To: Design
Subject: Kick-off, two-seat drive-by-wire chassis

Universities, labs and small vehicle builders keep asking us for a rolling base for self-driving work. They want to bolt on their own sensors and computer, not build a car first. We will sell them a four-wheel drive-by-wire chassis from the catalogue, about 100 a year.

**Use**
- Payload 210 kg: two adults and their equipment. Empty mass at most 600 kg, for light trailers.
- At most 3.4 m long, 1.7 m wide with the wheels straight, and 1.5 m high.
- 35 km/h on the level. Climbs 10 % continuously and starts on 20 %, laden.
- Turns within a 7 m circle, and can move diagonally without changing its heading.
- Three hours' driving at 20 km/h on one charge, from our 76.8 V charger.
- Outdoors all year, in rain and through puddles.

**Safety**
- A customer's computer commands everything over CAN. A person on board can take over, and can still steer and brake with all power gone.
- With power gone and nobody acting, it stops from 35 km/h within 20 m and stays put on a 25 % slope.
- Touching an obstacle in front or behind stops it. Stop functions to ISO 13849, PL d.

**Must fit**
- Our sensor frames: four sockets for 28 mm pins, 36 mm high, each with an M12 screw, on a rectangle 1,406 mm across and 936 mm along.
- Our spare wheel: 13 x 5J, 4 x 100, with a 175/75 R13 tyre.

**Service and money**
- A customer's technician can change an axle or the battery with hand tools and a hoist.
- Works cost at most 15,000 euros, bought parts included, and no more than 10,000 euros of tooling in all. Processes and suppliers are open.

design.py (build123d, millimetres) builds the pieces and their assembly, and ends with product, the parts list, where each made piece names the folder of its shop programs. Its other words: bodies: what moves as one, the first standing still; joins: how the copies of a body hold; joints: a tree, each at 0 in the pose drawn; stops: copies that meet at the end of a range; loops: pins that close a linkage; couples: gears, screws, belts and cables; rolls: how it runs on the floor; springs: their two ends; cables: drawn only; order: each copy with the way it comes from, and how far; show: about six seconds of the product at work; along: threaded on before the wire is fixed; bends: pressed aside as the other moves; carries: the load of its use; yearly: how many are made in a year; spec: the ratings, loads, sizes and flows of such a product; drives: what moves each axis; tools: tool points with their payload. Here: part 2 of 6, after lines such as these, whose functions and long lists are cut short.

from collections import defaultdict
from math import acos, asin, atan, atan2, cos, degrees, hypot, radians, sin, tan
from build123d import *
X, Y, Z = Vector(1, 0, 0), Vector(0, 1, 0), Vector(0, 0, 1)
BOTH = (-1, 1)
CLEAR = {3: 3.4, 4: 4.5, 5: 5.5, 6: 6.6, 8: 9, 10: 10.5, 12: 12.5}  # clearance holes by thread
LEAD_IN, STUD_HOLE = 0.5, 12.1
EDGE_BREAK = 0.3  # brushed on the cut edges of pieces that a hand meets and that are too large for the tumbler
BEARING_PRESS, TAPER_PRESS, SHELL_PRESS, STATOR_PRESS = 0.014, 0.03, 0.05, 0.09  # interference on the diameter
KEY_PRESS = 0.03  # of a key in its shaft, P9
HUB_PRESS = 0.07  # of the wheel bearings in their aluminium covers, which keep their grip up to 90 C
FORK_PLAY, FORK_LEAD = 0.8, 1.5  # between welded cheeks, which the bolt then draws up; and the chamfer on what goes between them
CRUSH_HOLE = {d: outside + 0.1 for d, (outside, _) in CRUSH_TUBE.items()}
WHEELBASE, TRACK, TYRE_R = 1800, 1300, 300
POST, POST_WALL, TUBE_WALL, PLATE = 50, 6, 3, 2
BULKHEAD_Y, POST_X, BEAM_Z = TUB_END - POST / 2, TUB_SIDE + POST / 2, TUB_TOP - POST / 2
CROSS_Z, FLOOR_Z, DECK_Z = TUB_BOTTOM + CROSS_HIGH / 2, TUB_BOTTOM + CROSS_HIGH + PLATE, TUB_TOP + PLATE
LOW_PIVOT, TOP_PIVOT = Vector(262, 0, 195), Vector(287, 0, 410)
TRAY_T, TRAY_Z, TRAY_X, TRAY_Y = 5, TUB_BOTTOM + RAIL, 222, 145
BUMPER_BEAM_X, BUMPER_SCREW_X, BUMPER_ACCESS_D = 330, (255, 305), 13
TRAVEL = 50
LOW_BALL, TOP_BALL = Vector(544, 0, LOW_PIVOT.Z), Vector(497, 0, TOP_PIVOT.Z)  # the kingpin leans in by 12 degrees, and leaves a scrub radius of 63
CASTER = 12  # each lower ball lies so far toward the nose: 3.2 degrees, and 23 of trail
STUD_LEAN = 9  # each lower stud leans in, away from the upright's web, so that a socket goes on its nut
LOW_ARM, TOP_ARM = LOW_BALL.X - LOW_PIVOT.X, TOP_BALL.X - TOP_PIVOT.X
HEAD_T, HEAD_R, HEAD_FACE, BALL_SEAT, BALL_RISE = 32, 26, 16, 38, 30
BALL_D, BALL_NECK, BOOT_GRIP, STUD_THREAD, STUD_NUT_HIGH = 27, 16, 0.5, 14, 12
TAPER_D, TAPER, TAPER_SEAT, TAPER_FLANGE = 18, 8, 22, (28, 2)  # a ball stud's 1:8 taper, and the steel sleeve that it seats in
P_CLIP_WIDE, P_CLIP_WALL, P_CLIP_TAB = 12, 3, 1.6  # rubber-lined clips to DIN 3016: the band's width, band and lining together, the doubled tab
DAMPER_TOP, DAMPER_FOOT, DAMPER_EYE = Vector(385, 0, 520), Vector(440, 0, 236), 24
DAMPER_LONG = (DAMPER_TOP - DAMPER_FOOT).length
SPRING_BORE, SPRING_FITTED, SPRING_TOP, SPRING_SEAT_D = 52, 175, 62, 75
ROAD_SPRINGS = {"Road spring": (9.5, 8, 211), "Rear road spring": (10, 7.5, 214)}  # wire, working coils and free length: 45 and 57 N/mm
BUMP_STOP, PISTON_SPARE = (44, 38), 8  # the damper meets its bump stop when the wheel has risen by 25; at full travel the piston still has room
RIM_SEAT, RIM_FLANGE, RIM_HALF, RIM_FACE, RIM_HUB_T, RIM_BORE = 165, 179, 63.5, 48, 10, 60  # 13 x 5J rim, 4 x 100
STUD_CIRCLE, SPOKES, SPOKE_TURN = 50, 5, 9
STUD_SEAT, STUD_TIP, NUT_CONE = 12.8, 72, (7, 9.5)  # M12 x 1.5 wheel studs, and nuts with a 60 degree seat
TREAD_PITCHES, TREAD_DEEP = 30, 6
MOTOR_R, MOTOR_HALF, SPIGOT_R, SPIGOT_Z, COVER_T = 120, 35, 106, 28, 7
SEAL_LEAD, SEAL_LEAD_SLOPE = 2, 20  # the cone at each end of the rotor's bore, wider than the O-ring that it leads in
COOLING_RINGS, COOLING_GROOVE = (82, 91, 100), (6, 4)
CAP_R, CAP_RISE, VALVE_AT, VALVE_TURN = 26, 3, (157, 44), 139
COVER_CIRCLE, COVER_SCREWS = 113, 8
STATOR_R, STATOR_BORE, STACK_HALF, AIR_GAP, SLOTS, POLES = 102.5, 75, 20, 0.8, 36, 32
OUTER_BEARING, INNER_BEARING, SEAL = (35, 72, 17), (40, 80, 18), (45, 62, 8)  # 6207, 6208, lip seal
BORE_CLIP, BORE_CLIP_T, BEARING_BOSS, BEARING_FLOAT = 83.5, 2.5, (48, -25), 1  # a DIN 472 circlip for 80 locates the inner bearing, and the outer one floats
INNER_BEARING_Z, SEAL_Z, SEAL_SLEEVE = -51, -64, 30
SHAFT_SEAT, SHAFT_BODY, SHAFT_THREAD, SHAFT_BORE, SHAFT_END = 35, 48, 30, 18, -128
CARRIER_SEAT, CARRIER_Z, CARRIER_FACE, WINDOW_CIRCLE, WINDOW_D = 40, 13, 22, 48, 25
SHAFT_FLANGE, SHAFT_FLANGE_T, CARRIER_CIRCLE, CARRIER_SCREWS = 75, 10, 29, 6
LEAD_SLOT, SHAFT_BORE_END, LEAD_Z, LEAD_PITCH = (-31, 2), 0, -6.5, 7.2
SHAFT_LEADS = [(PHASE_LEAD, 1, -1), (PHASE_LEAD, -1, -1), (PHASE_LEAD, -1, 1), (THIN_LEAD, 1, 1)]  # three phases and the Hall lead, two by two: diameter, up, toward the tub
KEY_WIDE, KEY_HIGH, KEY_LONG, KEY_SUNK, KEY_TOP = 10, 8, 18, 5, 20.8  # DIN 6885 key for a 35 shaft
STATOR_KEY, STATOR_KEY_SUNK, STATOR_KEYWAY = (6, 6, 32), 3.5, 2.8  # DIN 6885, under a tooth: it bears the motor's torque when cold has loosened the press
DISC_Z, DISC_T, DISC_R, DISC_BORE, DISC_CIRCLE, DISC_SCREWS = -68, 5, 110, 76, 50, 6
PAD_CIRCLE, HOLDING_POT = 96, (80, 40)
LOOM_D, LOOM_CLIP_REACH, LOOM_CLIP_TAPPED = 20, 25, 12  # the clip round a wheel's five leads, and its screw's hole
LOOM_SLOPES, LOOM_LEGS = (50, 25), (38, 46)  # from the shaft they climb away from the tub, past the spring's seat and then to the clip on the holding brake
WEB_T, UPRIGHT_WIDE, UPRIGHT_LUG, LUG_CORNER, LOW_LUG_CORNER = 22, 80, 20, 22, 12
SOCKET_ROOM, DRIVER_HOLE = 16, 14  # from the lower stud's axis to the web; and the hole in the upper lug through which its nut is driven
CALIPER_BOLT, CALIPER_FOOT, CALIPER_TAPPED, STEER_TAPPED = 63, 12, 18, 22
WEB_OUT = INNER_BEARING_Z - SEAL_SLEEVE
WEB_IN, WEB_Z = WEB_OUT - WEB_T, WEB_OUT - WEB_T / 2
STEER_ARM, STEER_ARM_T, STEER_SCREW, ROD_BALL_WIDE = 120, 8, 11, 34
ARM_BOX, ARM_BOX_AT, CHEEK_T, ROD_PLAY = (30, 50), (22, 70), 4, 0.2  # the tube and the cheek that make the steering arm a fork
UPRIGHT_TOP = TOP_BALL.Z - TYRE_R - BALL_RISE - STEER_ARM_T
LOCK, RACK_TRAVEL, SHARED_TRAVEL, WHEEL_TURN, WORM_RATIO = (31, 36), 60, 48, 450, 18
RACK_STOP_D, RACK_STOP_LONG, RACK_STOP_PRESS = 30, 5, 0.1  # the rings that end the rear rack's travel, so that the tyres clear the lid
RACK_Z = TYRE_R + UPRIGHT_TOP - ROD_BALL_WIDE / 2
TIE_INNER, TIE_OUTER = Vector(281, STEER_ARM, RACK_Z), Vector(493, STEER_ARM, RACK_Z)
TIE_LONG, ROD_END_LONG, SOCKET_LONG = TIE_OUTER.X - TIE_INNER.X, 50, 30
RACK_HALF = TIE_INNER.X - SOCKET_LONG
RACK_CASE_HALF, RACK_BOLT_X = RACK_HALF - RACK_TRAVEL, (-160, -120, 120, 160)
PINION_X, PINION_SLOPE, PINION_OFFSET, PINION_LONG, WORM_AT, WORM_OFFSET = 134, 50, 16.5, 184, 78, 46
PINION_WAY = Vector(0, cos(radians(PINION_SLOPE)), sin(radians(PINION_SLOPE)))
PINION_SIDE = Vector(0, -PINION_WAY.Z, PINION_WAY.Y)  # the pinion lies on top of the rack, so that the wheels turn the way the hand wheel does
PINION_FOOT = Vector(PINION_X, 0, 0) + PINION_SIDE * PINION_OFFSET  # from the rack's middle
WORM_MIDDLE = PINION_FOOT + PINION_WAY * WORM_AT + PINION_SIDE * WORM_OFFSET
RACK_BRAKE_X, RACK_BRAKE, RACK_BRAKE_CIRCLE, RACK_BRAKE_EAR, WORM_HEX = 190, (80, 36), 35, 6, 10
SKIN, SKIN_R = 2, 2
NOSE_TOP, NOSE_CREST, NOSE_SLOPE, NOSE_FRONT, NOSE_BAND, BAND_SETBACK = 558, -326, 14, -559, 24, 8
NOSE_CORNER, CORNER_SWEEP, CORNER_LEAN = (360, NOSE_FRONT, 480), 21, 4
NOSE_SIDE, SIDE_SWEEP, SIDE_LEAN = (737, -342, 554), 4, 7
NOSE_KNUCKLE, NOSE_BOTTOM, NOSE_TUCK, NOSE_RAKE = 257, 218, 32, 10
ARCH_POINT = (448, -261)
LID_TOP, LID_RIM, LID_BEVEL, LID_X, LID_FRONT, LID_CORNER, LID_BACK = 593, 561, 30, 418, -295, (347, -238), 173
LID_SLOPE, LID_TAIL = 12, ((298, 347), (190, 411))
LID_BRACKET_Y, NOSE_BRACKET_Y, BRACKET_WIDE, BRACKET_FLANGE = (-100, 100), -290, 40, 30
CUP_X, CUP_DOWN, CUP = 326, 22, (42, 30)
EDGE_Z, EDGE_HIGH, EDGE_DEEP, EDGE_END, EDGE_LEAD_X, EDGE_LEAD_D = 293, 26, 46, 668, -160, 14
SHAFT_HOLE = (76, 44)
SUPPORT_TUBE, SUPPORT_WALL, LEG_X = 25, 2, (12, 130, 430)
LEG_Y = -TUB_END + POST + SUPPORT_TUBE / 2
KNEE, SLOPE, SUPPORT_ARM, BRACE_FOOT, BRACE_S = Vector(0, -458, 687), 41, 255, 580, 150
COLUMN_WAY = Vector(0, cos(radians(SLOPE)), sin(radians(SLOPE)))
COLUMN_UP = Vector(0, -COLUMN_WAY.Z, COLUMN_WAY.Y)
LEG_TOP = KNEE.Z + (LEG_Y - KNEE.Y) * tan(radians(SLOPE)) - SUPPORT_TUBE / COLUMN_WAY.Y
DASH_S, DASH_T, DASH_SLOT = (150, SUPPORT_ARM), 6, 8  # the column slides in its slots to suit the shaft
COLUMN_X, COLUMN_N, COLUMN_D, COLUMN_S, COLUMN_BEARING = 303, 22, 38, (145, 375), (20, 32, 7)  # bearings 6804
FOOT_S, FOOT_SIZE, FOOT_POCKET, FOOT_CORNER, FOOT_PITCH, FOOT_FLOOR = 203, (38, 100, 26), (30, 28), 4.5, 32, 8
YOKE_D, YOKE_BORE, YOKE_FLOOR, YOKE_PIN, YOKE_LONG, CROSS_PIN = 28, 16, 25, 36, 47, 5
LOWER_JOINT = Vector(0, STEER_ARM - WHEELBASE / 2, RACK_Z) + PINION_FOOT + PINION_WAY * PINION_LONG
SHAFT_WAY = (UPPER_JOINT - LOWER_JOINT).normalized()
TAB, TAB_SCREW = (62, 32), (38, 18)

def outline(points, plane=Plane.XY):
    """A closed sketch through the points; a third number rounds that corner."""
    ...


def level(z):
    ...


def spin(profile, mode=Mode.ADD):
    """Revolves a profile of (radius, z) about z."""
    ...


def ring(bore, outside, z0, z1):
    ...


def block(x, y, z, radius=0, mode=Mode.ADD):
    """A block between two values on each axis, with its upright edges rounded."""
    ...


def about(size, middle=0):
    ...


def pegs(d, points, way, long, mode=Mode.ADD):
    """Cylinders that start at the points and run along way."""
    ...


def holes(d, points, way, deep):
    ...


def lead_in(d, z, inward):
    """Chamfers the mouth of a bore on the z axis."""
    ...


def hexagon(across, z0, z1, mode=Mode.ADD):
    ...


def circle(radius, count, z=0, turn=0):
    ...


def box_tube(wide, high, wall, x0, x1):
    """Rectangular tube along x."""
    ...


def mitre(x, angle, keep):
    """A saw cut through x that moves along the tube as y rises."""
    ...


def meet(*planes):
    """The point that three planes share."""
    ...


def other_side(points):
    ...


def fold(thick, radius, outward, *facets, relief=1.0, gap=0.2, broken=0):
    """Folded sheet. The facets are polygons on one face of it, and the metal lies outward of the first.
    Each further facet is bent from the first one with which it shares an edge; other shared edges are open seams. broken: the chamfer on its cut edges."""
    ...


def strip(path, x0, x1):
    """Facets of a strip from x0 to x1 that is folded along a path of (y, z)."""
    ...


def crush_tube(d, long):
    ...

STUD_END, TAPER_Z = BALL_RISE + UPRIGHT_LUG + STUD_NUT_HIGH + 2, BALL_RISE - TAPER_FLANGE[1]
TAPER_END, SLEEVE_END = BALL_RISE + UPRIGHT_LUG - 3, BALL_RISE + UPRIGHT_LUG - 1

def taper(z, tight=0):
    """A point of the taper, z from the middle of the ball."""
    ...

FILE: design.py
def make_ball_boot(lean):
    """Drawn free: it is stretched over the stud's neck, which leans toward -x, and its foot is pressed onto the housing."""
    rim, neck = HEAD_T / 2 + 4 - BOOT_GRIP, BALL_NECK / 2 - BOOT_GRIP
    section = lambda radius, rise, follows: Face(Wire.make_circle(radius, Plane((-follows * (rim + rise) * tan(radians(lean)), 0, rim + rise))))
    with BuildPart() as boot:
        loft([section(18.5, 0, 0), section(18, 2, 0), section(11, 4.5, 1)], ruled=True)
        loft([section(17.3, 0, 0), section(17, 1, 0), section(11, 3, 1)], ruled=True, mode=Mode.SUBTRACT)
        holes(2 * neck, [(0, 0, 0)], Z.rotate(Axis.Y, -lean), 2 * rim)
    return boot.part


SLEEVE_R = (TAPER_SEAT + SHELL_PRESS) / 2
TAPER_SLEEVE = [(SLEEVE_R - LEAD_IN, SLEEVE_END), (SLEEVE_R, SLEEVE_END - LEAD_IN), (SLEEVE_R, BALL_RISE), (TAPER_FLANGE[0] / 2, BALL_RISE), (TAPER_FLANGE[0] / 2, TAPER_Z)]


def make_taper_sleeve():
    """Keeps the stud's taper out of the aluminium; the upper one dowels the steering arm too"""
    with BuildPart() as sleeve:
        spin([*TAPER_SLEEVE, taper(TAPER_Z), taper(SLEEVE_END)])
    return sleeve.part


def make_stud_nut():
    with BuildPart() as nut:
        spin([(0, 0), (14, 0), (14, 2), (10, 4), (9.5, STUD_NUT_HIGH), (0, STUD_NUT_HIGH)])
        hexagon(21, 2, STUD_NUT_HIGH - 2)
        holes(STUD_THREAD, [(0, 0)], Z, STUD_NUT_HIGH)
    return nut.part


def damper_stroke(rise):
    """How much shorter the damper is when the wheel has risen by so much."""
    foot = LOW_PIVOT + (DAMPER_FOOT - LOW_PIVOT).rotate(Axis.Y, -degrees(asin(rise / LOW_ARM)))
    return DAMPER_LONG - (DAMPER_TOP - foot).length


PISTON_Z, DAMPER_D = -125, 44
SPRING_SEAT, SPRING_PILOT = -SPRING_TOP - SPRING_FITTED, SPRING_BORE / 2 - 0.5


def damper_eye(z):
    pegs(28, [(0, -DAMPER_EYE / 2 + 3, z)], Y, DAMPER_EYE - 6)
    half = [(0, DAMPER_EYE / 2), (9 - FORK_LEAD / 2, DAMPER_EYE / 2), (9, DAMPER_EYE / 2 - FORK_LEAD)]
    revolve(outline([*half, *((r, -y) for r, y in reversed(half))], level(z)), Axis((0, 0, z), Y))
    holes(10.1, [(0, -DAMPER_EYE / 2, z)], Y, DAMPER_EYE)


def make_damper_body():
    with BuildPart() as body:
        spin([(0, -10), (8, -10), (8, -38), (DAMPER_D / 2, -48), (DAMPER_D / 2, -178), (6.1, -178), (6.1, PISTON_Z - 6 + damper_stroke(-TRAVEL)), (18, PISTON_Z - 6 + damper_stroke(-TRAVEL)),
              (18, PISTON_Z + 6 + damper_stroke(TRAVEL) + PISTON_SPARE), (0, PISTON_Z + 6 + damper_stroke(TRAVEL) + PISTON_SPARE)])
        damper_eye(0)
    return body.part


def make_damper_rod():
    seat, pilot, rim = SPRING_SEAT, SPRING_PILOT, SPRING_SEAT_D / 2
    with BuildPart() as rod:
        spin([(0, PISTON_Z + 6), (17.9, PISTON_Z + 6), (17.9, PISTON_Z - 6), (6, PISTON_Z - 6), (6, seat + 5), (pilot, seat + 5), (pilot, seat), (rim, seat), (rim, seat - 4),
              (8, seat - 14), (8, 10 - DAMPER_LONG), (0, 10 - DAMPER_LONG)])
        damper_eye(-DAMPER_LONG)
    return rod.part


def make_bump_stop():
    radius, long = BUMP_STOP[0] / 2, BUMP_STOP[1]
    with BuildPart() as stop:
        spin([(6, 0), (radius, 0), (radius, 12), (radius - 3, 15), (radius - 1, 18), (radius - 1, 23), (radius - 5, 26), (radius - 3, 29), (radius - 6, long), (6, long)])
    return stop.part


def make_spring_collar():
    rim = SPRING_SEAT_D / 2 - 1
    with BuildPart() as collar:
        spin([(DAMPER_D / 2, -5), (SPRING_PILOT, -5), (SPRING_PILOT, 0), (rim, 0), (rim, 7), (DAMPER_D / 2, 7)])
        holes(6, circle(rim + 1, 6), Z, 7)
    return collar.part


def make_collar_lock_ring():
    with BuildPart() as lock:
        ring(DAMPER_D, DAMPER_D + 13, 0, 6)
        holes(6, circle(DAMPER_D / 2 + 7, 6), Z, 6)
    return lock.part


def road_spring(name):
    ring(SPRING_BORE, SPRING_BORE + 2 * ROAD_SPRINGS[name][0], 0, SPRING_FITTED)


def make_road_spring():
    with BuildPart() as spring:
        road_spring("Road spring")
    return spring.part


def make_rear_road_spring():
    """Stiffer, since battery and riders sit behind the middle."""
    with BuildPart() as spring:
        road_spring("Rear road spring")
    return spring.part


# ---------------------------------------------------------------- hub motor, brake, upright and wheel

FLANGE_Z, BOSS_TOP, SEAL_GROOVE = MOTOR_HALF + COVER_T, 66, (SPIGOT_R - 1.5, SPIGOT_Z + 1.8, SPIGOT_Z + 4.6)


def spigot(side):
    """The cover's spigot with its O-ring groove, from the inner face to the flange."""
    root, z0, z1 = SEAL_GROOVE
    points = [(SPIGOT_R - 0.52, SPIGOT_Z), (SPIGOT_R - 0.02, SPIGOT_Z + 0.5), (SPIGOT_R - 0.02, z0), (root, z0), (root, z1), (SPIGOT_R - 0.02, z1), (SPIGOT_R - 0.02, MOTOR_HALF), (MOTOR_R, MOTOR_HALF)]
    return [(r, side * z) for r, z in points]


OUTER_SEAT_R, INNER_SEAT_R = ((size[1] - HUB_PRESS) / 2 for size in (OUTER_BEARING, INNER_BEARING))
SHAFT_TIP, SHAFT_SHOULDER, SHAFT_NECK = SPIGOT_Z + OUTER_BEARING[2], INNER_BEARING_Z + INNER_BEARING[2], WEB_IN + 0.5
OUTER_SEAT = [(0, SHAFT_TIP + 1.5), (25, SHAFT_TIP + 1.5), (25, SHAFT_TIP), (OUTER_SEAT_R, SHAFT_TIP), (OUTER_SEAT_R, SPIGOT_Z + LEAD_IN), (OUTER_SEAT_R + LEAD_IN, SPIGOT_Z)]
OUTER_FACE = [(MOTOR_R, FLANGE_Z - 1), (MOTOR_R - 1, FLANGE_Z), (76, FLANGE_Z), (68, RIM_FACE), (RIM_BORE / 2 - 0.1, RIM_FACE), (RIM_BORE / 2 - 0.1, BOSS_TOP - 2), (CAP_R, BOSS_TOP)]
CAP_SPHERE = (CAP_R ** 2 + CAP_RISE ** 2) / (2 * CAP_RISE)


def make_outer_cover():
    with BuildPart() as cover:
        with BuildSketch(Plane.XZ):
            with BuildLine():
                Polyline((0, BOSS_TOP + CAP_RISE), *OUTER_SEAT, *spigot(1), *OUTER_FACE)
                RadiusArc((0, BOSS_TOP + CAP_RISE), OUTER_FACE[-1], CAP_SPHERE)
            make_face()
        revolve(axis=Axis.Z)
        with BuildSketch(level(FLANGE_Z)):
            for radius in reversed(COOLING_RINGS):
                Circle(radius + COOLING_GROOVE[0] / 2)
                Circle(radius - COOLING_GROOVE[0] / 2, mode=Mode.SUBTRACT)
        extrude(amount=-COOLING_GROOVE[1], mode=Mode.SUBTRACT)
        holes(STUD_SEAT, circle(STUD_CIRCLE, 4, RIM_FACE), -Z, RIM_FACE - SPIGOT_Z)
        holes(CLEAR[6], circle(COVER_CIRCLE, COVER_SCREWS, MOTOR_HALF), Z, COVER_T)
    return cover.part


def make_wheel_stud():
    """Pressed in from inside, with sealant under its head. Its knurl is drawn plain"""
    knurl = STUD_SEAT / 2 + 0.04
    with BuildPart() as stud:
        spin([(0, SPIGOT_Z - 3.5), (10, SPIGOT_Z - 3.5), (10, SPIGOT_Z), (knurl, SPIGOT_Z), (knurl, RIM_FACE - 4), (6, RIM_FACE - 2), (6, STUD_TIP - 1), (5, STUD_TIP), (0, STUD_TIP)])
    return stud.part


CONE_DEEP = (NUT_CONE[1] - NUT_CONE[0]) / tan(radians(30))


def make_wheel_nut():
    with BuildPart() as nut:
        spin([(0, -CONE_DEEP), (NUT_CONE[0], -CONE_DEEP), (NUT_CONE[1], 0), (NUT_CONE[1], 2), (8.5, 2), (8.5, 23, 8.4), (0, 23)])
        hexagon(19, 1, 12)
        holes(12, [(0, 0, -CONE_DEEP)], Z, CONE_DEEP + 16.5)
    return nut.part


DISC_PILOT = DISC_Z - DISC_T + 1
INNER_SEAT = [(SEAL[1] / 2 + LEAD_IN, DISC_PILOT), (SEAL[1] / 2, DISC_PILOT + LEAD_IN), (SEAL[1] / 2, INNER_BEARING_Z - 1), (INNER_SEAT_R - 4, INNER_BEARING_Z - 1), (INNER_SEAT_R - 4, INNER_BEARING_Z),
              (INNER_SEAT_R, INNER_BEARING_Z), (INNER_SEAT_R, BEARING_BOSS[1] - LEAD_IN), (INNER_SEAT_R + LEAD_IN, BEARING_BOSS[1])]
INNER_BOSS = [BEARING_BOSS, (BEARING_BOSS[0] + 3, -SPIGOT_Z)]
INNER_FACE = [(MOTOR_R, 1 - FLANGE_Z), (MOTOR_R - 1, -FLANGE_Z), (DISC_CIRCLE + 18, -FLANGE_Z), (DISC_CIRCLE + 10, -FLANGE_Z - 8), (DISC_CIRCLE + 10, DISC_Z),
              (DISC_BORE / 2 - 0.05, DISC_Z), (DISC_BORE / 2 - 0.05, DISC_PILOT + 0.5), (DISC_BORE / 2 - 0.55, DISC_PILOT)]
CLIP_GROOVE = (SHAFT_SHOULDER, SHAFT_SHOULDER + BORE_CLIP_T + 0.15)


def make_inner_cover():
    with BuildPart() as cover:
        spin([*INNER_SEAT, *INNER_BOSS, *spigot(-1), *INNER_FACE])
        holes(BORE_CLIP, [(0, 0, CLIP_GROOVE[0])], Z, CLIP_GROOVE[1] - CLIP_GROOVE[0])
        holes(8, circle(DISC_CIRCLE, DISC_SCREWS, DISC_Z), Z, 20)
        holes(CLEAR[6], circle(COVER_CIRCLE, COVER_SCREWS, -MOTOR_HALF), -Z, COVER_T)
    return cover.part


def make_bearing_clip():
    root = BORE_CLIP / 2
    with BuildPart() as clip:
        with BuildSketch():
            Circle(root)
            with Locations((1.5, 0)):
                Circle(root - 5.5, mode=Mode.SUBTRACT)
            with Locations((root - 6, 0)):
                RectangleRounded(8, 24, 3)
            Rectangle(root, 10, align=(Align.MIN, Align.CENTER), mode=Mode.SUBTRACT)
        extrude(amount=BORE_CLIP_T)
        holes(3, [(root - 6.5, side * 8.5) for side in BOTH], Z, BORE_CLIP_T)
    return clip.part


def make_cover_seal():
    """Drawn as it sits, stretched by 2 % on its groove's root."""
    with BuildPart() as seal:
        Torus(SEAL_GROOVE[0] + 1, 1)
    return seal.part


def make_rotor():
    with BuildPart() as rotor:
        half = [(SPIGOT_R, MOTOR_HALF - SEAL_LEAD), (SPIGOT_R + SEAL_LEAD * tan(radians(SEAL_LEAD_SLOPE)), MOTOR_HALF), (MOTOR_R, MOTOR_HALF)]
        spin([*half, *((r, -z) for r, z in reversed(half))])
        with PolarLocations(STATOR_R + AIR_GAP, POLES):
            Box(SPIGOT_R - STATOR_R, 17, 2 * STACK_HALF, align=(Align.MIN, Align.CENTER, Align.CENTER))
        for side in BOTH:
            holes(6, circle(COVER_CIRCLE, COVER_SCREWS, side * MOTOR_HALF), Z * -side, 14)
    return rotor.part


YOKE_R, TOOTH, COIL_R = STATOR_BORE + 7, 7, (STATOR_BORE + 8, STATOR_R - 3)


def make_stator_core():
    with BuildPart() as core:
        with BuildSketch():
            Circle(YOKE_R)
            with PolarLocations(YOKE_R - 1, SLOTS):
                Rectangle(STATOR_R - YOKE_R, TOOTH, align=(Align.MIN, Align.CENTER))
            with PolarLocations(STATOR_R - 1.3, SLOTS):
                Rectangle(2, 15)
            Circle(STATOR_BORE, mode=Mode.SUBTRACT)
            Rectangle(STATOR_BORE + STATOR_KEYWAY, STATOR_KEY[0], align=(Align.MAX, Align.CENTER), mode=Mode.SUBTRACT)
        extrude(amount=STACK_HALF, both=True)
    return core.part


def make_stator_winding():
    with BuildPart() as winding:
        with PolarLocations(sum(COIL_R) / 2, SLOTS):
            Box(COIL_R[1] - COIL_R[0], TOOTH + 6.6, 2 * STACK_HALF + 11)
            Box(COIL_R[1] - COIL_R[0], TOOTH, 2 * STACK_HALF, mode=Mode.SUBTRACT)
        ring(2 * COIL_R[0] + 2, 2 * COIL_R[0] + 10, -STACK_HALF - 6.5, -STACK_HALF - 4)  # links between the coils
    return winding.part


def make_hall_board():
    """Three Hall sensors, a thermistor and the phase terminals."""
    with BuildPart() as board:
        revolve(outline([(56, -STACK_HALF - 1.6), (YOKE_R, -STACK_HALF - 1.6), (YOKE_R, -STACK_HALF), (56, -STACK_HALF)], Plane.XZ.rotated((0, 0, -30))), Axis.Z, 60)
        block((56, 63), about(26), (-STACK_HALF, 4))
    return board.part


CARRIER_R = STATOR_BORE + STATOR_PRESS / 2
CARRIER_OUT = [(CARRIER_R - LEAD_IN, -STACK_HALF), (CARRIER_R, LEAD_IN - STACK_HALF), (CARRIER_R, STACK_HALF), (STATOR_BORE + 3, STACK_HALF), (STATOR_BORE + 3, CARRIER_FACE - 0.5), (STATOR_BORE + 2.5, CARRIER_FACE)]
CARRIER_IN = [(CARRIER_SEAT / 2, CARRIER_FACE), (CARRIER_SEAT / 2, CARRIER_Z + 0.5), (CARRIER_SEAT / 2 + 0.5, CARRIER_Z), (STATOR_BORE - 10, CARRIER_Z), (STATOR_BORE - 8, CARRIER_Z - 2), (STATOR_BORE - 8, -STACK_HALF)]


STATOR_KEY_SEAT = Plane((STATOR_KEY_SUNK - STATOR_BORE, 0, 0), x_dir=-Y, z_dir=-X)


def keyway(seat, wide, high, long):
    with BuildSketch(seat) as slot:
        SlotOverall(long, wide - KEY_PRESS, rotation=90)
    extrude(slot.sketch, high, mode=Mode.SUBTRACT)


def make_stator_carrier():
    with BuildPart() as carrier:
        spin([*CARRIER_OUT, *CARRIER_IN])
        keyway(STATOR_KEY_SEAT, *STATOR_KEY)
        holes(WINDOW_D, circle(WINDOW_CIRCLE, 6, CARRIER_Z, 30), Z, CARRIER_FACE - CARRIER_Z)
        holes(CLEAR[8], circle(CARRIER_CIRCLE, CARRIER_SCREWS, CARRIER_Z), Z, CARRIER_FACE - CARRIER_Z)
    return carrier.part


SHAFT_OUTER = [(OUTER_BEARING[0] / 2 - 1, SHAFT_TIP), (OUTER_BEARING[0] / 2 - 0.01, SHAFT_TIP - 1), (OUTER_BEARING[0] / 2 - 0.01, SPIGOT_Z - BEARING_FLOAT), (CARRIER_SEAT / 2 - 0.5, SPIGOT_Z - BEARING_FLOAT),
               (CARRIER_SEAT / 2 - 0.02, SPIGOT_Z - BEARING_FLOAT - 1), (CARRIER_SEAT / 2 - 0.02, CARRIER_Z), (SHAFT_FLANGE / 2 - 0.5, CARRIER_Z), (SHAFT_FLANGE / 2, CARRIER_Z - 0.5)]

SHAFT_INNER = [(SHAFT_FLANGE / 2, CARRIER_Z - SHAFT_FLANGE_T), (SHAFT_BODY / 2, CARRIER_Z - SHAFT_FLANGE_T), (SHAFT_BODY / 2, SHAFT_SHOULDER), (INNER_BEARING[0] / 2, SHAFT_SHOULDER),
               (INNER_BEARING[0] / 2, WEB_OUT + 2), (INNER_BEARING[0] / 2 - 0.4, WEB_OUT + 1), (SHAFT_SEAT / 2 + 0.5, WEB_OUT + 1), (SHAFT_SEAT / 2 - 0.02, WEB_OUT + 0.5), (SHAFT_SEAT / 2 - 0.02, SHAFT_NECK + 0.5),
               (SHAFT_SEAT / 2 - 0.52, SHAFT_NECK), (SHAFT_THREAD / 2, SHAFT_NECK), (SHAFT_THREAD / 2, SHAFT_END + 1), (SHAFT_THREAD / 2 - 1, SHAFT_END)]
THREAD_RELIEF = (SHAFT_THREAD - 2.3, 3)


def make_motor_shaft():
    """Its nut clamps upright, seal sleeve and inner bearing against the shoulder; the flange carries the stator."""
    with BuildPart() as shaft:
        spin([(0, SHAFT_TIP), *SHAFT_OUTER, *SHAFT_INNER, (0, SHAFT_END)])
        spin([(THREAD_RELIEF[0] / 2, SHAFT_NECK), (SHAFT_THREAD, SHAFT_NECK), (SHAFT_THREAD, SHAFT_NECK - THREAD_RELIEF[1]), (THREAD_RELIEF[0] / 2, SHAFT_NECK - THREAD_RELIEF[1])], Mode.SUBTRACT)
        holes(8, circle(CARRIER_CIRCLE, CARRIER_SCREWS, CARRIER_Z), -Z, SHAFT_FLANGE_T)
        holes(SHAFT_BORE, [(0, 0, SHAFT_END)], Z, SHAFT_BORE_END - SHAFT_END)
        with BuildSketch(Plane.YZ):
            with Locations((0, sum(LEAD_SLOT) / 2)):
                SlotOverall(LEAD_SLOT[1] - LEAD_SLOT[0], SHAFT_BORE + 1, rotation=90)
        extrude(amount=SHAFT_BODY, mode=Mode.SUBTRACT)
        keyway(Plane((SHAFT_SEAT / 2 - KEY_SUNK, 0, WEB_Z), x_dir=Y, z_dir=X), KEY_WIDE, KEY_HIGH, KEY_LONG)
    return shaft.part


def make_seal_sleeve():
    bore, outside = INNER_BEARING[0] / 2, SEAL[0] / 2
    with BuildPart() as sleeve:
        spin([(bore, 0), (outside, 0), (outside, SEAL_SLEEVE - 1), (outside - 0.3, SEAL_SLEEVE), (bore, SEAL_SLEEVE)])
    return sleeve.part


AXLE_NUT_HIGH = 20


def make_axle_nut():
    with BuildPart() as nut:
        hexagon(41, 3, AXLE_NUT_HIGH - 4)
        spin([(0, 0), (25, 0), (25, 3), (19, 5), (18, AXLE_NUT_HIGH), (0, AXLE_NUT_HIGH)])
        holes(SHAFT_THREAD, [(0, 0)], Z, AXLE_NUT_HIGH)
    return nut.part


def make_lead_potting():
    with BuildPart() as plug:
        pegs(SHAFT_BORE - 0.04, [(0, 0, SHAFT_END)], Z, 20)
        for d, up, toward in SHAFT_LEADS:
            holes(d, [(up * LEAD_PITCH / 2, -toward * LEAD_PITCH / 2, SHAFT_END)], Z, 20)
    return plug.part


def make_key(wide, high, long):
    with BuildPart() as key:
        with BuildSketch(Plane.YZ):
            SlotOverall(long, wide, rotation=90)
        extrude(amount=high)
    return key.part


RING_D = {OUTER_BEARING: 47, INNER_BEARING: 52.6, COLUMN_BEARING: 23.8}


def make_bearing_ring(size, outer):
    with BuildPart() as race:
        ring(*((RING_D[size] + 0.1, size[1]) if outer else (size[0], RING_D[size])), 0, size[2])
    return race.part


def make_shaft_seal():
    bore, outside, wide = SEAL
    with BuildPart() as seal:
        spin([(outside / 2, 0), (outside / 2, wide), (outside / 2 - 3, wide), (outside / 2 - 3, 2), (bore / 2 + 3, 2), (bore / 2 + 2, 6), (bore / 2, 6), (bore / 2, 4.5), (bore / 2 + 1.5, 0)])
    return seal.part


def make_brake_disc():
    with BuildPart() as disc:
        ring(DISC_BORE, 2 * DISC_R, 0, DISC_T)
        holes(CLEAR[8], circle(DISC_CIRCLE, DISC_SCREWS), Z, DISC_T)
        holes(14, circle(68, 12, 0, 15), Z, DISC_T)
    return disc.part


def caliper_body():
    side = UPRIGHT_WIDE / 2
    block(about(2 * CALIPER_BOLT + 16), (side, side + CALIPER_FOOT), (WEB_IN, WEB_OUT), 2)
    block(about(44), (side, 85), (WEB_IN, WEB_OUT))
    block(about(68), (78, 130), (WEB_IN - 2, -48), 12)
    block(about(70), (70, DISC_R + 3), (DISC_Z - DISC_T - 0.3, DISC_Z + 0.3), mode=Mode.SUBTRACT)
    holes(CLEAR[8], [(x, side, WEB_Z) for x in about(2 * CALIPER_BOLT)], Y, CALIPER_FOOT)


def make_caliper():
    with BuildPart() as caliper:
        caliper_body()
        pegs(40, [(0, PAD_CIRCLE, WEB_IN)], -Z, 8)
    return caliper.part


POT_BACK = WEB_IN - 2 - HOLDING_POT[1]
LOOM_WAYS, LOOM_UPS = ([v.rotate(Axis.X, -slope) for slope in LOOM_SLOPES] for v in (-Y, Z))
LOOM_KNEE = LOOM_WAYS[0] * LOOM_LEGS[0]  # from the shaft's axis, with y toward the tub
LOOM_CLIP = LOOM_KNEE + LOOM_WAYS[1] * LOOM_LEGS[1]
LOOM_SCREW = LOOM_CLIP - LOOM_UPS[1] * LOOM_CLIP_REACH
LOOM_SCREWS = [(side * LOOM_SCREW.Z, -LOOM_SCREW.Y, POT_BACK) for side in BOTH]  # in the pot's back; a corner uses the upper one


def make_holding_brake():
    """Disc springs shut it, and the coil in its pot holds it open; the screw in the back opens it for towing"""
    with BuildPart() as brake:
        caliper_body()
        with Locations((0, PAD_CIRCLE, POT_BACK)):
            Cylinder(HOLDING_POT[0] / 2, HOLDING_POT[1], align=(Align.CENTER, Align.CENTER, Align.MIN))
        fillet(brake.faces().sort_by(Axis.Z)[0].edges(), 3)
        pegs(13, [(0, PAD_CIRCLE, POT_BACK)], -Z, 4)
        holes(5, LOOM_SCREWS, Z, LOOM_CLIP_TAPPED)
    return brake.part


def make_p_clip(d, reach):
    """Band and lining are drawn as one"""
    radius = d / 2 + P_CLIP_WALL
    end = (reach, -P_CLIP_WIDE / 2, radius)
    with BuildPart() as clip:
        block((-P_CLIP_WIDE / 2, reach), about(P_CLIP_WIDE), (0, P_CLIP_TAB))
        pegs(2 * radius, [end], Y, P_CLIP_WIDE)
        holes(d, [end], Y, P_CLIP_WIDE)
        holes(CLEAR[5], [(0, 0)], Z, P_CLIP_TAB)
    return clip.part


TOP_STUD_Z = TOP_BALL.X - TRACK / 2
TOP_LUG, TOP_LUG_END = UPRIGHT_TOP + STEER_ARM_T - UPRIGHT_LUG, TOP_STUD_Z - UPRIGHT_LUG
LOW_LUG = (BALL_RISE, BALL_RISE + UPRIGHT_LUG)  # along the lower stud
LOW_STUD = Plane((LOW_BALL.Z - TYRE_R, 0, LOW_BALL.X - TRACK / 2), x_dir=X.rotate(Axis.Y, STUD_LEAN), z_dir=Z.rotate(Axis.Y, STUD_LEAN))  # x runs up it from the ball, and z outward
UPRIGHT_HEEL = meet(Plane(LOW_STUD.from_local_coords((LOW_LUG[0], 0, 0)), z_dir=LOW_STUD.x_dir), level(WEB_OUT), Plane.XZ)
RELIEF_END = meet(LOW_STUD.offset(SOCKET_ROOM), level(WEB_IN), Plane.XZ)
LOW_LUG_CORNERS = [LOW_STUD.from_local_coords((along, 0, out)) for along, out in ((LOW_LUG[0], -UPRIGHT_LUG), (LOW_LUG[1], -UPRIGHT_LUG), (LOW_LUG[1], SOCKET_ROOM))]


def make_upright():
    """Carries the motor's shaft between the two ball joints, on the left side of both axles"""
    half, (toe, tip, root) = UPRIGHT_WIDE / 2, LOW_LUG_CORNERS
    with BuildPart() as upright:
        extrude(outline([(UPRIGHT_HEEL.X, WEB_OUT), (toe.X, toe.Z), (tip.X, tip.Z), (root.X, root.Z, 2), (RELIEF_END.X, WEB_IN), (TOP_LUG, WEB_IN, 2), (TOP_LUG, TOP_LUG_END),
                         (UPRIGHT_TOP, TOP_LUG_END), (UPRIGHT_TOP, WEB_OUT)], Plane.XZ), half, both=True)
        chamfer(upright.edges().filter_by(Axis.X).group_by(Axis.Z)[0], LUG_CORNER)  # room for the spring at lock
        chamfer(upright.edges().filter_by(Axis(LOW_STUD.origin, LOW_STUD.x_dir)).group_by(Axis.Z)[0], LOW_LUG_CORNER)  # and for the wishbone
        holes(SHAFT_SEAT, [(0, 0, WEB_IN)], Z, WEB_T)
        lead_in(SHAFT_SEAT, WEB_OUT, -1)
        block((0, KEY_TOP), about(KEY_WIDE), (WEB_IN, WEB_OUT), mode=Mode.SUBTRACT)
        holes(TAPER_SEAT, [(TOP_LUG, 0, TOP_STUD_Z)], X, UPRIGHT_LUG)
        seat = LOW_STUD.from_local_coords((LOW_LUG[0], CASTER, 0))
        holes(TAPER_SEAT, [seat], LOW_STUD.x_dir, UPRIGHT_LUG)
        holes(DRIVER_HOLE, [seat], LOW_STUD.x_dir, TOP_BALL.Z - LOW_BALL.Z)
        holes(10, [(UPRIGHT_TOP, side * STEER_SCREW, WEB_Z) for side in BOTH], -X, STEER_TAPPED)
        for side in BOTH:
            holes(8, [(x, side * half, WEB_Z) for x in about(2 * CALIPER_BOLT)], Y * -side, CALIPER_TAPPED)
    return upright.part


def make_right_upright():
    left = make_upright()
    with BuildPart() as upright:
        mirror(left, about=Plane.XZ)
    return upright.part


ARM_SEAT, ARM_TIP, ROD_GAP = TAPER_SEAT + 0.1, TIE_OUTER.X - TRACK / 2, ROD_BALL_WIDE + ROD_PLAY
ARM_BOX_MIDDLE = Vector(ARM_TIP + ARM_BOX_AT[0], ARM_BOX_AT[1])
ARM_EYE = [(ARM_TIP + 42, 96, 30), (ARM_TIP + 13, STEER_ARM + 16, 15), (ARM_TIP - 16, STEER_ARM + 16, 15), (ARM_TIP - 16, STEER_ARM - 4, 15), (ARM_TIP + 2, 88, 40)]


def make_steering_arm():
    """Its inner edge is hollow, to pass the spring at lock"""
    half = UPRIGHT_WIDE / 2
    with BuildPart() as arm:
        extrude(outline([(WEB_OUT, -half / 2 - 4, 5), (WEB_OUT, half, 10), *ARM_EYE, (ARM_TIP + 2, 45, 40), (TOP_LUG_END, 12, 20), (TOP_LUG_END, -half / 2 - 4, 18)]), STEER_ARM_T / 2, both=True)
        holes(ARM_SEAT, [(TOP_STUD_Z, 0, -STEER_ARM_T / 2)], Z, STEER_ARM_T)
        holes(STUD_HOLE, [(ARM_TIP, STEER_ARM, -STEER_ARM_T / 2)], Z, STEER_ARM_T)
        holes(CLEAR[10], [(WEB_Z, side * STEER_SCREW, -STEER_ARM_T / 2) for side in BOTH], Z, STEER_ARM_T)
    return arm.part


def make_steering_box():
    """Welded between arm and cheek, it makes a closed section that doesn't twist"""
    with BuildPart() as tube:
        box_tube(*ARM_BOX, TUBE_WALL, 0, ROD_GAP)
    return tube.part


def make_steering_cheek():
    """Holds the rod end's bolt from below, in double shear"""
    back = ARM_BOX_AT[1] - ARM_BOX[1] / 2 - 5
    with BuildPart() as cheek:
        extrude(outline([(ARM_EYE[0][0], back, 5), *ARM_EYE, (ARM_EYE[-1][0], back, 5)]), CHEEK_T / 2, both=True)
        holes(STUD_HOLE, [(ARM_TIP, STEER_ARM, -CHEEK_T / 2)], Z, CHEEK_T)
        holes(8, [ARM_BOX_MIDDLE - Z * CHEEK_T / 2], Z, CHEEK_T)  # vents and drains the tube
    return cheek.part


VALVE_PLACE = Rot(0, 0, VALVE_TURN) * Plane((VALVE_AT[0], 0, VALVE_AT[1]), z_dir=(-2, 0, 3)).location


def make_rim():
    face, lip = RIM_FACE + RIM_HUB_T, RIM_HALF + 9
    with BuildPart() as rim:
        spin([(RIM_FLANGE, lip, 3), (RIM_FLANGE, RIM_HALF), (RIM_SEAT, RIM_HALF), (RIM_SEAT, 42), (152, 34), (152, 6), (RIM_SEAT, -20), (RIM_SEAT, -RIM_HALF), (RIM_FLANGE, -RIM_HALF), (RIM_FLANGE, -lip, 3),
              (RIM_SEAT + 4, -lip), (RIM_SEAT - 5, -RIM_HALF), (RIM_SEAT - 5, -21), (147, 5), (147, 37), (RIM_SEAT - 7, 46), (RIM_SEAT - 4, lip - 6), (RIM_SEAT + 4, lip - 5), (RIM_SEAT + 6, lip)])
        spin([(RIM_BORE / 2, RIM_FACE), (68, RIM_FACE), (68, face - 2), (64, face), (36, face), (35, BOSS_TOP), (RIM_BORE / 2, BOSS_TOP)])
        with BuildPart(mode=Mode.PRIVATE) as spoke:
            extrude(outline([(62, RIM_FACE + 1), (RIM_SEAT - 3, RIM_FACE + 4), (RIM_SEAT - 1, lip - 5.5), (125, lip - 2, 150), (84, face + 7, 60), (62, face - 1)], Plane.XZ), 25, both=True)
            extrude(outline([(55, -24), (85, -20), (RIM_SEAT, -21), (RIM_SEAT, 21), (85, 20), (55, 24)]), lip, mode=Mode.INTERSECT)
        with PolarLocations(0, SPOKES, SPOKE_TURN):
            add(spoke.part)
        holes(2 * NUT_CONE[0], circle(STUD_CIRCLE, 4, RIM_FACE), Z, RIM_HUB_T)
        with Locations(*circle(STUD_CIRCLE, 4, face - CONE_DEEP / 2)):
            Cone(*NUT_CONE, CONE_DEEP, mode=Mode.SUBTRACT)
        holes(27, circle(STUD_CIRCLE, 4, face), Z, 15)
        with Locations(VALVE_PLACE):
            Cylinder(5.6, 24, mode=Mode.SUBTRACT)
    return rim.part


def make_tyre_valve():
    with BuildPart() as valve:
        spin([(0, -2), (5.6, -2), (5.6, 4), (4, 10), (3, 18), (4.5, 18), (4.5, 27), (3.5, 28), (0, 28)])
    return valve.part


def make_tyre():
    base = TYRE_R - TREAD_DEEP
    wall = [(RIM_SEAT, RIM_HALF), (RIM_FLANGE + 1, RIM_HALF), (RIM_FLANGE + 3, 71), (222, 83), (238, 91, 25), (272, 88, 40), (base - 7, 82), (base, 50)]
    cavity = [(base - 12, 56), (272, 76), (236, 80), (185, 58), (RIM_SEAT, 48)]
    half = lambda points: [(p[0], -p[1], *p[2:]) for p in reversed(points)]
    shoulder = [(-24, 56), (-6, 52), (25, 58), (25, 79), (-24, 79)]
    chevron = [(-27, 17), (-10, 19), (4, 14), (27, 26), (20, 47), (0, 42), (-22, 48)]
    middle = [(-26, -7), (-8, -12), (22, -10), (26, 7), (8, 12), (-22, 10)]
    lugs = [(shoulder, 0), (chevron, 0.45), (middle, 0), ([(-u, -z) for u, z in chevron], -0.45), ([(-u, -z) for u, z in shoulder], 0)]
    with BuildPart() as tyre:
        spin([*wall, *half(wall), *half(cavity), *cavity])
        with BuildPart(mode=Mode.PRIVATE) as pitch:
            for points, stagger in lugs:
                extrude(outline(points, Plane.YZ.offset(base - 10)).rotate(Axis.Z, stagger * 360 / TREAD_PITCHES), 30)
            Cylinder(TYRE_R, 200, rotation=(0, 0, 180), mode=Mode.INTERSECT)
            for side in BOTH:
                split(bisect_by=Plane((TYRE_R - 1.5, 0, side * 51), z_dir=(5, 0, side)), keep=Keep.BOTTOM)
        with PolarLocations(0, TREAD_PITCHES, 180 / TREAD_PITCHES):
            add(pitch.part)
    return tyre.part


# ---------------------------------------------------------------- steering rack and tie rods

RACK_D, WORM_FACE = 22, PINION_X - 48
RACK_BRAKE_SCREWS = circle(RACK_BRAKE_CIRCLE, 3)
RACK_BRAKE_FACE = Plane((RACK_BRAKE_X, WORM_MIDDLE.Y, WORM_MIDDLE.Z), x_dir=Z, z_dir=X)
RACK_BRAKE_TAPPED = [RACK_BRAKE_FACE.from_local_coords(p) for p in RACK_BRAKE_SCREWS]


def make_rack_housing():
    foot = TRAY_Z + TRAY_T - RACK_Z
    with BuildPart() as housing:
        pegs(40, [(-RACK_CASE_HALF, 0, 0)], X, 2 * RACK_CASE_HALF)
        for x0, x1 in (RACK_BOLT_X[:2], RACK_BOLT_X[2:]):
            block((x0 - 12, x1 + 12), about(30), (foot, 0), 6)
        pegs(42, [PINION_FOOT - PINION_WAY * 32], PINION_WAY, 160)
        pegs(92, [PINION_FOOT + PINION_WAY * (WORM_AT - 18)], PINION_WAY, 36)
        pegs(40, [(WORM_FACE, WORM_MIDDLE.Y, WORM_MIDDLE.Z)], X, RACK_BRAKE_X - WORM_FACE)
        pegs(RACK_BRAKE[0], [RACK_BRAKE_FACE.origin], -X, 8)  # flange for a brake or a cap
        pegs(34, [PINION_FOOT], -PINION_SIDE, 52)  # sprung yoke
        holes(RACK_D + 0.1, [(-RACK_CASE_HALF, 0, 0)], X, 2 * RACK_CASE_HALF)
        holes(YOKE_BORE + 0.1, [PINION_FOOT - PINION_WAY * 26], PINION_WAY, 160)
        holes(80, [PINION_FOOT + PINION_WAY * (WORM_AT - 10)], PINION_WAY, 20)
        holes(16.2, [(WORM_FACE, WORM_MIDDLE.Y, WORM_MIDDLE.Z)], X, RACK_BRAKE_X - WORM_FACE)
        holes(4, RACK_BRAKE_TAPPED, -X, 8)
        holes(8, [(x, 0, foot) for x in RACK_BOLT_X], Z, 18)
    return housing.part


def make_rack_bar():
    across = Plane((PINION_X, 0, 0), x_dir=X, z_dir=X.cross(PINION_SIDE))
    with BuildPart() as bar:
        pegs(RACK_D, [(-RACK_HALF, 0, 0)], X, 2 * RACK_HALF)
        flat = PINION_OFFSET - YOKE_BORE / 2 - 0.1
        extrude(outline([(-RACK_TRAVEL - 10, flat), (RACK_TRAVEL + 10, flat), (RACK_TRAVEL + 10, RACK_D), (-RACK_TRAVEL - 10, RACK_D)], across), RACK_D, both=True, mode=Mode.SUBTRACT)
        for side in BOTH:
            holes(14, [(side * RACK_HALF, 0, 0)], X * -side, 22)
    return bar.part


RACK_STOP_BORE = RACK_D - RACK_STOP_PRESS
RACK_STOP_INSIDE = [(RACK_STOP_BORE / 2 + LEAD_IN, 0), (RACK_STOP_BORE / 2, LEAD_IN), (RACK_STOP_BORE / 2, RACK_STOP_LONG)]


def make_rack_stop():
    """Pushed on the rack's end, behind the tie socket"""
    with BuildPart() as stop:
        spin([*RACK_STOP_INSIDE, (RACK_STOP_D / 2, RACK_STOP_LONG), (RACK_STOP_D / 2, 0)])
    return stop.part


def make_pinion():
    with BuildPart() as pinion:
        pegs(YOKE_BORE, [(0, 0, -25.9)], Z, PINION_LONG - YOKE_FLOOR + 25.9)
        pegs(2 * (WORM_OFFSET - 8.1), [(0, 0, WORM_AT - 9.9)], Z, 19.8)  # worm wheel
        holes(CROSS_PIN, [(-YOKE_BORE, 0, PINION_LONG - YOKE_PIN)], X, 2 * YOKE_BORE)
    return pinion.part


def make_steering_motor():
    with BuildPart() as motor:
        spin([(8.1, 0), (20, 0), (20, -10), (34, -14), (34, -112), (30, -116), (0, -116), (0, -106), (19, -106), (19, -26), (8.1, -26)])
        block(about(76), about(70), (-146, -116), 8)  # its controller
    return motor.part


def make_steering_rotor():
    tip = RACK_BRAKE_X - WORM_FACE - 1
    with BuildPart() as rotor:
        spin([(0, tip), (8, tip), (8, -26.1), (18.5, -26.1), (18.5, -105.9), (0, -105.9)])
        hexagon(WORM_HEX, tip - 14, tip, Mode.SUBTRACT)
    return rotor.part


def worm_cover():
    pegs(RACK_BRAKE[0], [(0, 0, 0)], Z, RACK_BRAKE_EAR)
    holes(CLEAR[4], RACK_BRAKE_SCREWS, Z, RACK_BRAKE_EAR)


def make_rack_cap():
    """Shuts the front gear, whose worm stays free for the hand wheel."""
    with BuildPart() as cap:
        worm_cover()
    return cap.part


def make_rack_brake():
    """Springs press its disc, and lock the rear worm, whenever its coil is dead."""
    with BuildPart() as brake:
        worm_cover()
        pegs(2 * RACK_BRAKE_CIRCLE - 9, [(0, 0, 0)], Z, RACK_BRAKE[1])
        holes(WORM_HEX + 2.2, [(0, 0, 0)], Z, 4)
        holes(52, [(0, 0, 4)], Z, 5.2)
    return brake.part


def make_rack_brake_disc():
    with BuildPart() as disc:
        pegs(51, [(0, 0, 4.1)], Z, 5)
        pegs(WORM_HEX + 2, [(0, 0, -0.5)], Z, 5)
        hexagon(WORM_HEX - 0.06, -13, 0)
    return disc.part


def make_tie_socket():
    with BuildPart() as socket:
        spin([(0, -SOCKET_LONG - 16), (7, -SOCKET_LONG - 16), (7, -SOCKET_LONG), (15, -SOCKET_LONG), (15, 7), (10, 7), (8.6, 4), (0, 4)])
        Sphere(10.1, mode=Mode.SUBTRACT)
    return socket.part


TIE_THREAD = (TIE_LONG - ROD_END_LONG - 25, TIE_LONG - ROD_END_LONG + 20)


def make_tie_rod():
    with BuildPart() as rod:
        Sphere(10)
        pegs(12, [(0, 0, 0)], Z, TIE_THREAD[1])
    return rod.part


def make_rod_end():
    with BuildPart() as end:
        pegs(35, [(0, 0, -6)], Z, 12)
        pegs(11, [(-25, 0, 0)], X, 10)
        pegs(17.5, [(-ROD_END_LONG, 0, 0)], X, ROD_END_LONG - 24)
        Sphere(13.1, mode=Mode.SUBTRACT)
        holes(12, [(-ROD_END_LONG, 0, 0)], X, 24)
    return end.part


def make_rod_ball():
    with BuildPart() as ball:
        Sphere(13)
        half = [(0, ROD_BALL_WIDE / 2), (10.5, ROD_BALL_WIDE / 2), (11, ROD_BALL_WIDE / 2 - LEAD_IN), (11, ROD_BALL_WIDE / 2 - 2), (7.5, ROD_BALL_WIDE / 2 - 5)]  # a spacer, flared to its seat
        spin([*half, *((r, -z) for r, z in reversed(half))])
        holes(12.05, [(0, 0, -ROD_BALL_WIDE / 2)], Z, ROD_BALL_WIDE)
    return ball.part


BELLOWS_LONG = TIE_INNER.X - RACK_CASE_HALF + RACK_TRAVEL + 36


def make_bellows():
    long, folds = BELLOWS_LONG, 14
    crest = [(19 + 6.5 * (k % 2), 4 + k * (long - 30) / (2 * folds)) for k in range(2 * folds + 1)]
    outer = [(22, -12), (22, 0), *crest, (8.5, long - 12), (8.5, long)]
    inner = [(19.5, -12), (19.5, 0), *((r - 1.5, z) for r, z in crest), (5.5, long - 13), (5.5, long)]  # both ends are stretched on
    with BuildPart() as bellows:
        spin([*outer, *reversed(inner)])
    return bellows.part


def make_bellows_band():
    with BuildPart() as band:
        ring(44, 45.2, -9.5, -2.5)
        block((22.3, 26), about(7), (-9.5, -2.5))
    return band.part


# ---------------------------------------------------------------- nose, tail and lids

def leaning(point, sweep, lean):
    """A wall that is turned by sweep from facing forward, and leans back by lean."""
    return Plane(point, z_dir=(sin(radians(sweep)) * cos(radians(lean)), -cos(radians(sweep)) * cos(radians(lean)), sin(radians(lean))))


NOSE_PLANE = Plane((0, NOSE_CREST, NOSE_TOP), x_dir=X, z_dir=(0, -sin(radians(NOSE_SLOPE)), cos(radians(NOSE_SLOPE))))
WALLS = [leaning(NOSE_CORNER, 0, 0), leaning(NOSE_CORNER, CORNER_SWEEP, CORNER_LEAN), leaning(NOSE_SIDE, 90 - SIDE_SWEEP, -SIDE_LEAN), leaning(NOSE_SIDE, 180, -NOSE_RAKE)]


def wall_corners(plane, inset=(0, 0, 0, 0)):
    """The three corners of the nose's left half on that plane, with each wall set in."""
    walls = [wall.offset(-by) for wall, by in zip(WALLS, inset)]
    return [meet(a, b, plane) for a, b in zip(walls, walls[1:])]


BAND_LOW, BAND_HIGH = wall_corners(NOSE_PLANE.offset(-NOSE_BAND)), wall_corners(NOSE_PLANE, (BAND_SETBACK, BAND_SETBACK, 0, 0))


def make_nose_top(broken=EDGE_BREAK):
    arch, tip = Vector(*ARCH_POINT, NOSE_TOP), BAND_HIGH[2]
    crest = Vector(arch.X + (tip.X - arch.X) * (NOSE_CREST - arch.Y) / (tip.Y - arch.Y), NOSE_CREST, NOSE_TOP)
    whole = lambda half: [*half, *other_side(half)[::-1]]
    corner = [BAND_HIGH[0], BAND_HIGH[1], BAND_LOW[1], BAND_LOW[0]]
    with BuildPart() as top:
        fold(SKIN, SKIN_R, Z, whole([*BAND_HIGH, crest]), whole([crest, arch]), whole([BAND_HIGH[0], BAND_LOW[0]]), corner, other_side(corner), broken=broken)
        with BuildSketch(NOSE_PLANE):
            with Locations(*((side * CUP_X, -CUP_DOWN) for side in BOTH)):
                SlotOverall(*CUP)
        extrude(amount=SKIN, mode=Mode.SUBTRACT)
    return top.part


def make_nose_wall(broken=EDGE_BREAK):
    knuckle, bottom = wall_corners(level(NOSE_KNUCKLE)), wall_corners(level(NOSE_BOTTOM), (NOSE_TUCK, NOSE_TUCK, NOSE_TUCK, 0))
    top = wall_corners(NOSE_PLANE.offset(-NOSE_BAND - 0.3))
    brow = wall_corners(NOSE_PLANE, (0, BAND_SETBACK + 0.5, 0, 0))
    whole = lambda half: [*half, *other_side(half)[::-1]]
    corner, side = [top[0], top[1], knuckle[1], knuckle[0]], [top[1], brow[1], brow[2], knuckle[2], knuckle[1]]
    tucks = [[knuckle[k], knuckle[k + 1], bottom[k + 1], bottom[k]] for k in (0, 1)]
    with BuildPart() as wall:
        fold(SKIN, SKIN_R, -Y, whole([top[0], knuckle[0]]), corner, other_side(corner), side, other_side(side), whole([knuckle[0], bottom[0]]), tucks[0], other_side(tucks[0]), broken=broken)
        holes(CLEAR[6] + 0.4, [(hand * x, NOSE_FRONT, EDGE_Z) for hand in BOTH for x in BUMPER_SCREW_X], -Y, SKIN)
        holes(EDGE_LEAD_D, [(EDGE_LEAD_X, NOSE_FRONT, EDGE_Z)], -Y, SKIN)
    return wall.part


def lid(broken):
    """A flat crown with a bevel all round, and a tongue that falls toward the tub."""
    fall = lambda x, y: (x, y, LID_TOP - (y - LID_BACK) * tan(radians(LID_SLOPE)))
    crown = [Vector(LID_CORNER[0], LID_FRONT, LID_TOP), Vector(LID_X, LID_CORNER[1], LID_TOP), Vector(LID_X, LID_BACK, LID_TOP)]
    cheek = Plane(crown[0], z_dir=(crown[1] - crown[0]).cross(Z)).offset(LID_BEVEL)
    rim = [meet(Plane.XZ.offset(LID_BEVEL - LID_FRONT), cheek, level(LID_RIM)), meet(Plane.YZ.offset(LID_X + LID_BEVEL), cheek, level(LID_RIM)), Vector(LID_X + LID_BEVEL, LID_BACK + 15, LID_RIM)]
    tongue = [crown[2], *(Vector(fall(*p)) for p in LID_TAIL)]
    whole = lambda half: [*half, *other_side(half)[::-1]]
    bevels = [[crown[k], crown[k + 1], rim[k + 1], rim[k]] for k in (0, 1)] + [[crown[2], tongue[1], rim[2]]]
    fold(SKIN, SKIN_R, Z, whole(crown), whole(tongue), whole([crown[0], rim[0]]), *bevels, *map(other_side, bevels), broken=broken)
    return Plane(crown[2], z_dir=(0, sin(radians(LID_SLOPE)), cos(radians(LID_SLOPE))))


def make_rear_lid(broken=EDGE_BREAK):
    with BuildPart() as cover:
        lid(broken)
    return cover.part


def make_front_lid(broken=EDGE_BREAK):
    with BuildPart() as cover:
        tongue = lid(broken)
        foot = LOWER_JOINT + Y * WHEELBASE / 2
        middle = foot + SHAFT_WAY * ((tongue.origin - foot).dot(tongue.z_dir) / SHAFT_WAY.dot(tongue.z_dir))
        with BuildSketch(Plane(middle, x_dir=SHAFT_WAY - tongue.z_dir * SHAFT_WAY.dot(tongue.z_dir), z_dir=tongue.z_dir)):
            SlotOverall(*SHAFT_HOLE)
        extrude(amount=SKIN, mode=Mode.SUBTRACT)
        if broken:
            chamfer([edge for face in cover.faces() for slot in face.inner_wires() for edge in slot.edges()], broken)
    return cover.part


def cover_bracket(top):
    """Hangs a cover on the upper rail's outer face"""
    high = top - BEAM_Z
    fold(SKIN, SKIN_R, Y, *strip([(0, -15), (0, high), (BRACKET_FLANGE, high)], *about(BRACKET_WIDE)))
    holes(CLEAR[5] + 0.5, [(0, 0, 0)], Y, SKIN)


def make_lid_bracket():
    with BuildPart() as bracket:
        cover_bracket(LID_TOP)
    return bracket.part


def make_nose_bracket():
    with BuildPart() as bracket:
        cover_bracket(NOSE_TOP)
    return bracket.part


def make_finger_cup():
    with BuildPart() as cup:
        for grow, z, deep, mode in ((5, 0, 1, Mode.ADD), (-0.2, -16, 16, Mode.ADD), (-4, -14, 15, Mode.SUBTRACT)):
            with BuildSketch(Plane.XY.offset(z)):
                SlotOverall(CUP[0] + grow, CUP[1] + grow)
            extrude(amount=deep, mode=mode)
    return cup.part


def make_safety_edge():
    """Three mitred lengths of contact edge on one rail."""
    section = [(0, -EDGE_HIGH / 2), (EDGE_DEEP - 12, -EDGE_HIGH / 2), (EDGE_DEEP, -6), (EDGE_DEEP, 2), (EDGE_DEEP - 8, EDGE_HIGH / 2 - 3), (0, EDGE_HIGH / 2)]
    front, corner = WALLS[0].offset(SKIN), WALLS[1].offset(SKIN + 0.1)
    end = Plane((EDGE_END, meet(corner, Plane.YZ.offset(EDGE_END), level(EDGE_Z)).Y, EDGE_Z), z_dir=(cos(radians(CORNER_SWEEP)), sin(radians(CORNER_SWEEP)), 0))
    knee = [meet(front.offset(out), corner.offset(out), level(EDGE_Z + up)) for out, up in section]
    tip = [meet(end, corner.offset(out), level(EDGE_Z + up)) for out, up in section]
    with BuildPart() as edge:
        loft([Face(Wire.make_polygon(points)) for points in (tip, knee, other_side(knee), other_side(tip))], ruled=True)
        holes(6, [(side * x, NOSE_FRONT - SKIN, EDGE_Z) for side in BOTH for x in BUMPER_SCREW_X], -Y, 15)
    return edge.part


# ---------------------------------------------------------------- steering support, column and console

LEG_GAP = LEG_X[2] - LEG_X[1] - SUPPORT_TUBE

def make_support_leg():
    with BuildPart() as tube:
        box_tube(SUPPORT_TUBE, SUPPORT_TUBE, SUPPORT_WALL, FLOOR_Z, LEG_TOP + SUPPORT_TUBE)
        mitre(LEG_TOP, SLOPE, Keep.BOTTOM)
        holes(CRUSH_HOLE[8], [(BEAM_Z, -SUPPORT_TUBE / 2, 0)], Y, SUPPORT_TUBE)
    return tube.part


def make_leg_crush_tube():
    with BuildPart() as tube:
        crush_tube(8, SUPPORT_TUBE)
    return tube.part


def make_support_tab():
    with BuildPart() as tab:
        extrude(outline([(-SUPPORT_TUBE / 2, 0), (TAB[0] - SUPPORT_TUBE / 2, 0, 4), (TAB[0] - SUPPORT_TUBE / 2, -TAB[1], 4), (-SUPPORT_TUBE / 2, -TAB[1], 4)]), PLATE / 2, both=True)
        holes(CLEAR[5] + 1, [(TAB_SCREW[0], -TAB_SCREW[1], -PLATE / 2)], Z, PLATE)
    return tab.part


def make_support_arm():
    with BuildPart() as tube:
        box_tube(SUPPORT_TUBE, SUPPORT_TUBE, SUPPORT_WALL, 0, SUPPORT_ARM)
    return tube.part


def make_support_tie():
    with BuildPart() as tube:
        box_tube(SUPPORT_TUBE, SUPPORT_TUBE, SUPPORT_WALL, LEG_X[0] + SUPPORT_TUBE / 2, LEG_X[1] - SUPPORT_TUBE / 2)
    return tube.part


def make_support_brace():
    """A channel, since its ends are too slender to saw from tube"""
    foot, head = Vector(0, LEG_Y + SUPPORT_TUBE / 2, BRACE_FOOT), KNEE + COLUMN_WAY * (BRACE_S - 25) - COLUMN_UP * SUPPORT_TUBE
    way = (head - foot).normalized()
    out, half, deep = way.cross(X), SUPPORT_TUBE / 2 - SUPPORT_WALL - 1, 16
    toe, tip = foot - Z * deep / out.dot(-Z), head + COLUMN_WAY * deep / out.dot(COLUMN_WAY)
    foot, head = foot + way * 6, head - way * 6
    with BuildPart() as brace:
        fold(SUPPORT_WALL, SUPPORT_WALL, -out, [foot - X * half, foot + X * half, head + X * half, head - X * half], *([p + X * side * half for p in (foot, head, tip, toe)] for side in BOTH))
    return brace.part


FOOT_BOLTS = [(COLUMN_X + (COLUMN_D + FOOT_SIZE[0]) / 2, FOOT_S + end * FOOT_PITCH) for end in BOTH]


def make_dash_plate():
    with BuildPart() as plate:
        block(about(LEG_GAP, (LEG_X[1] + LEG_X[2]) / 2), DASH_S, (-DASH_T, 0))
        with BuildSketch():
            with Locations(*FOOT_BOLTS):
                SlotCenterToCenter(DASH_SLOT, CLEAR[8], rotation=90)
        extrude(amount=-DASH_T, mode=Mode.SUBTRACT)
    return plate.part
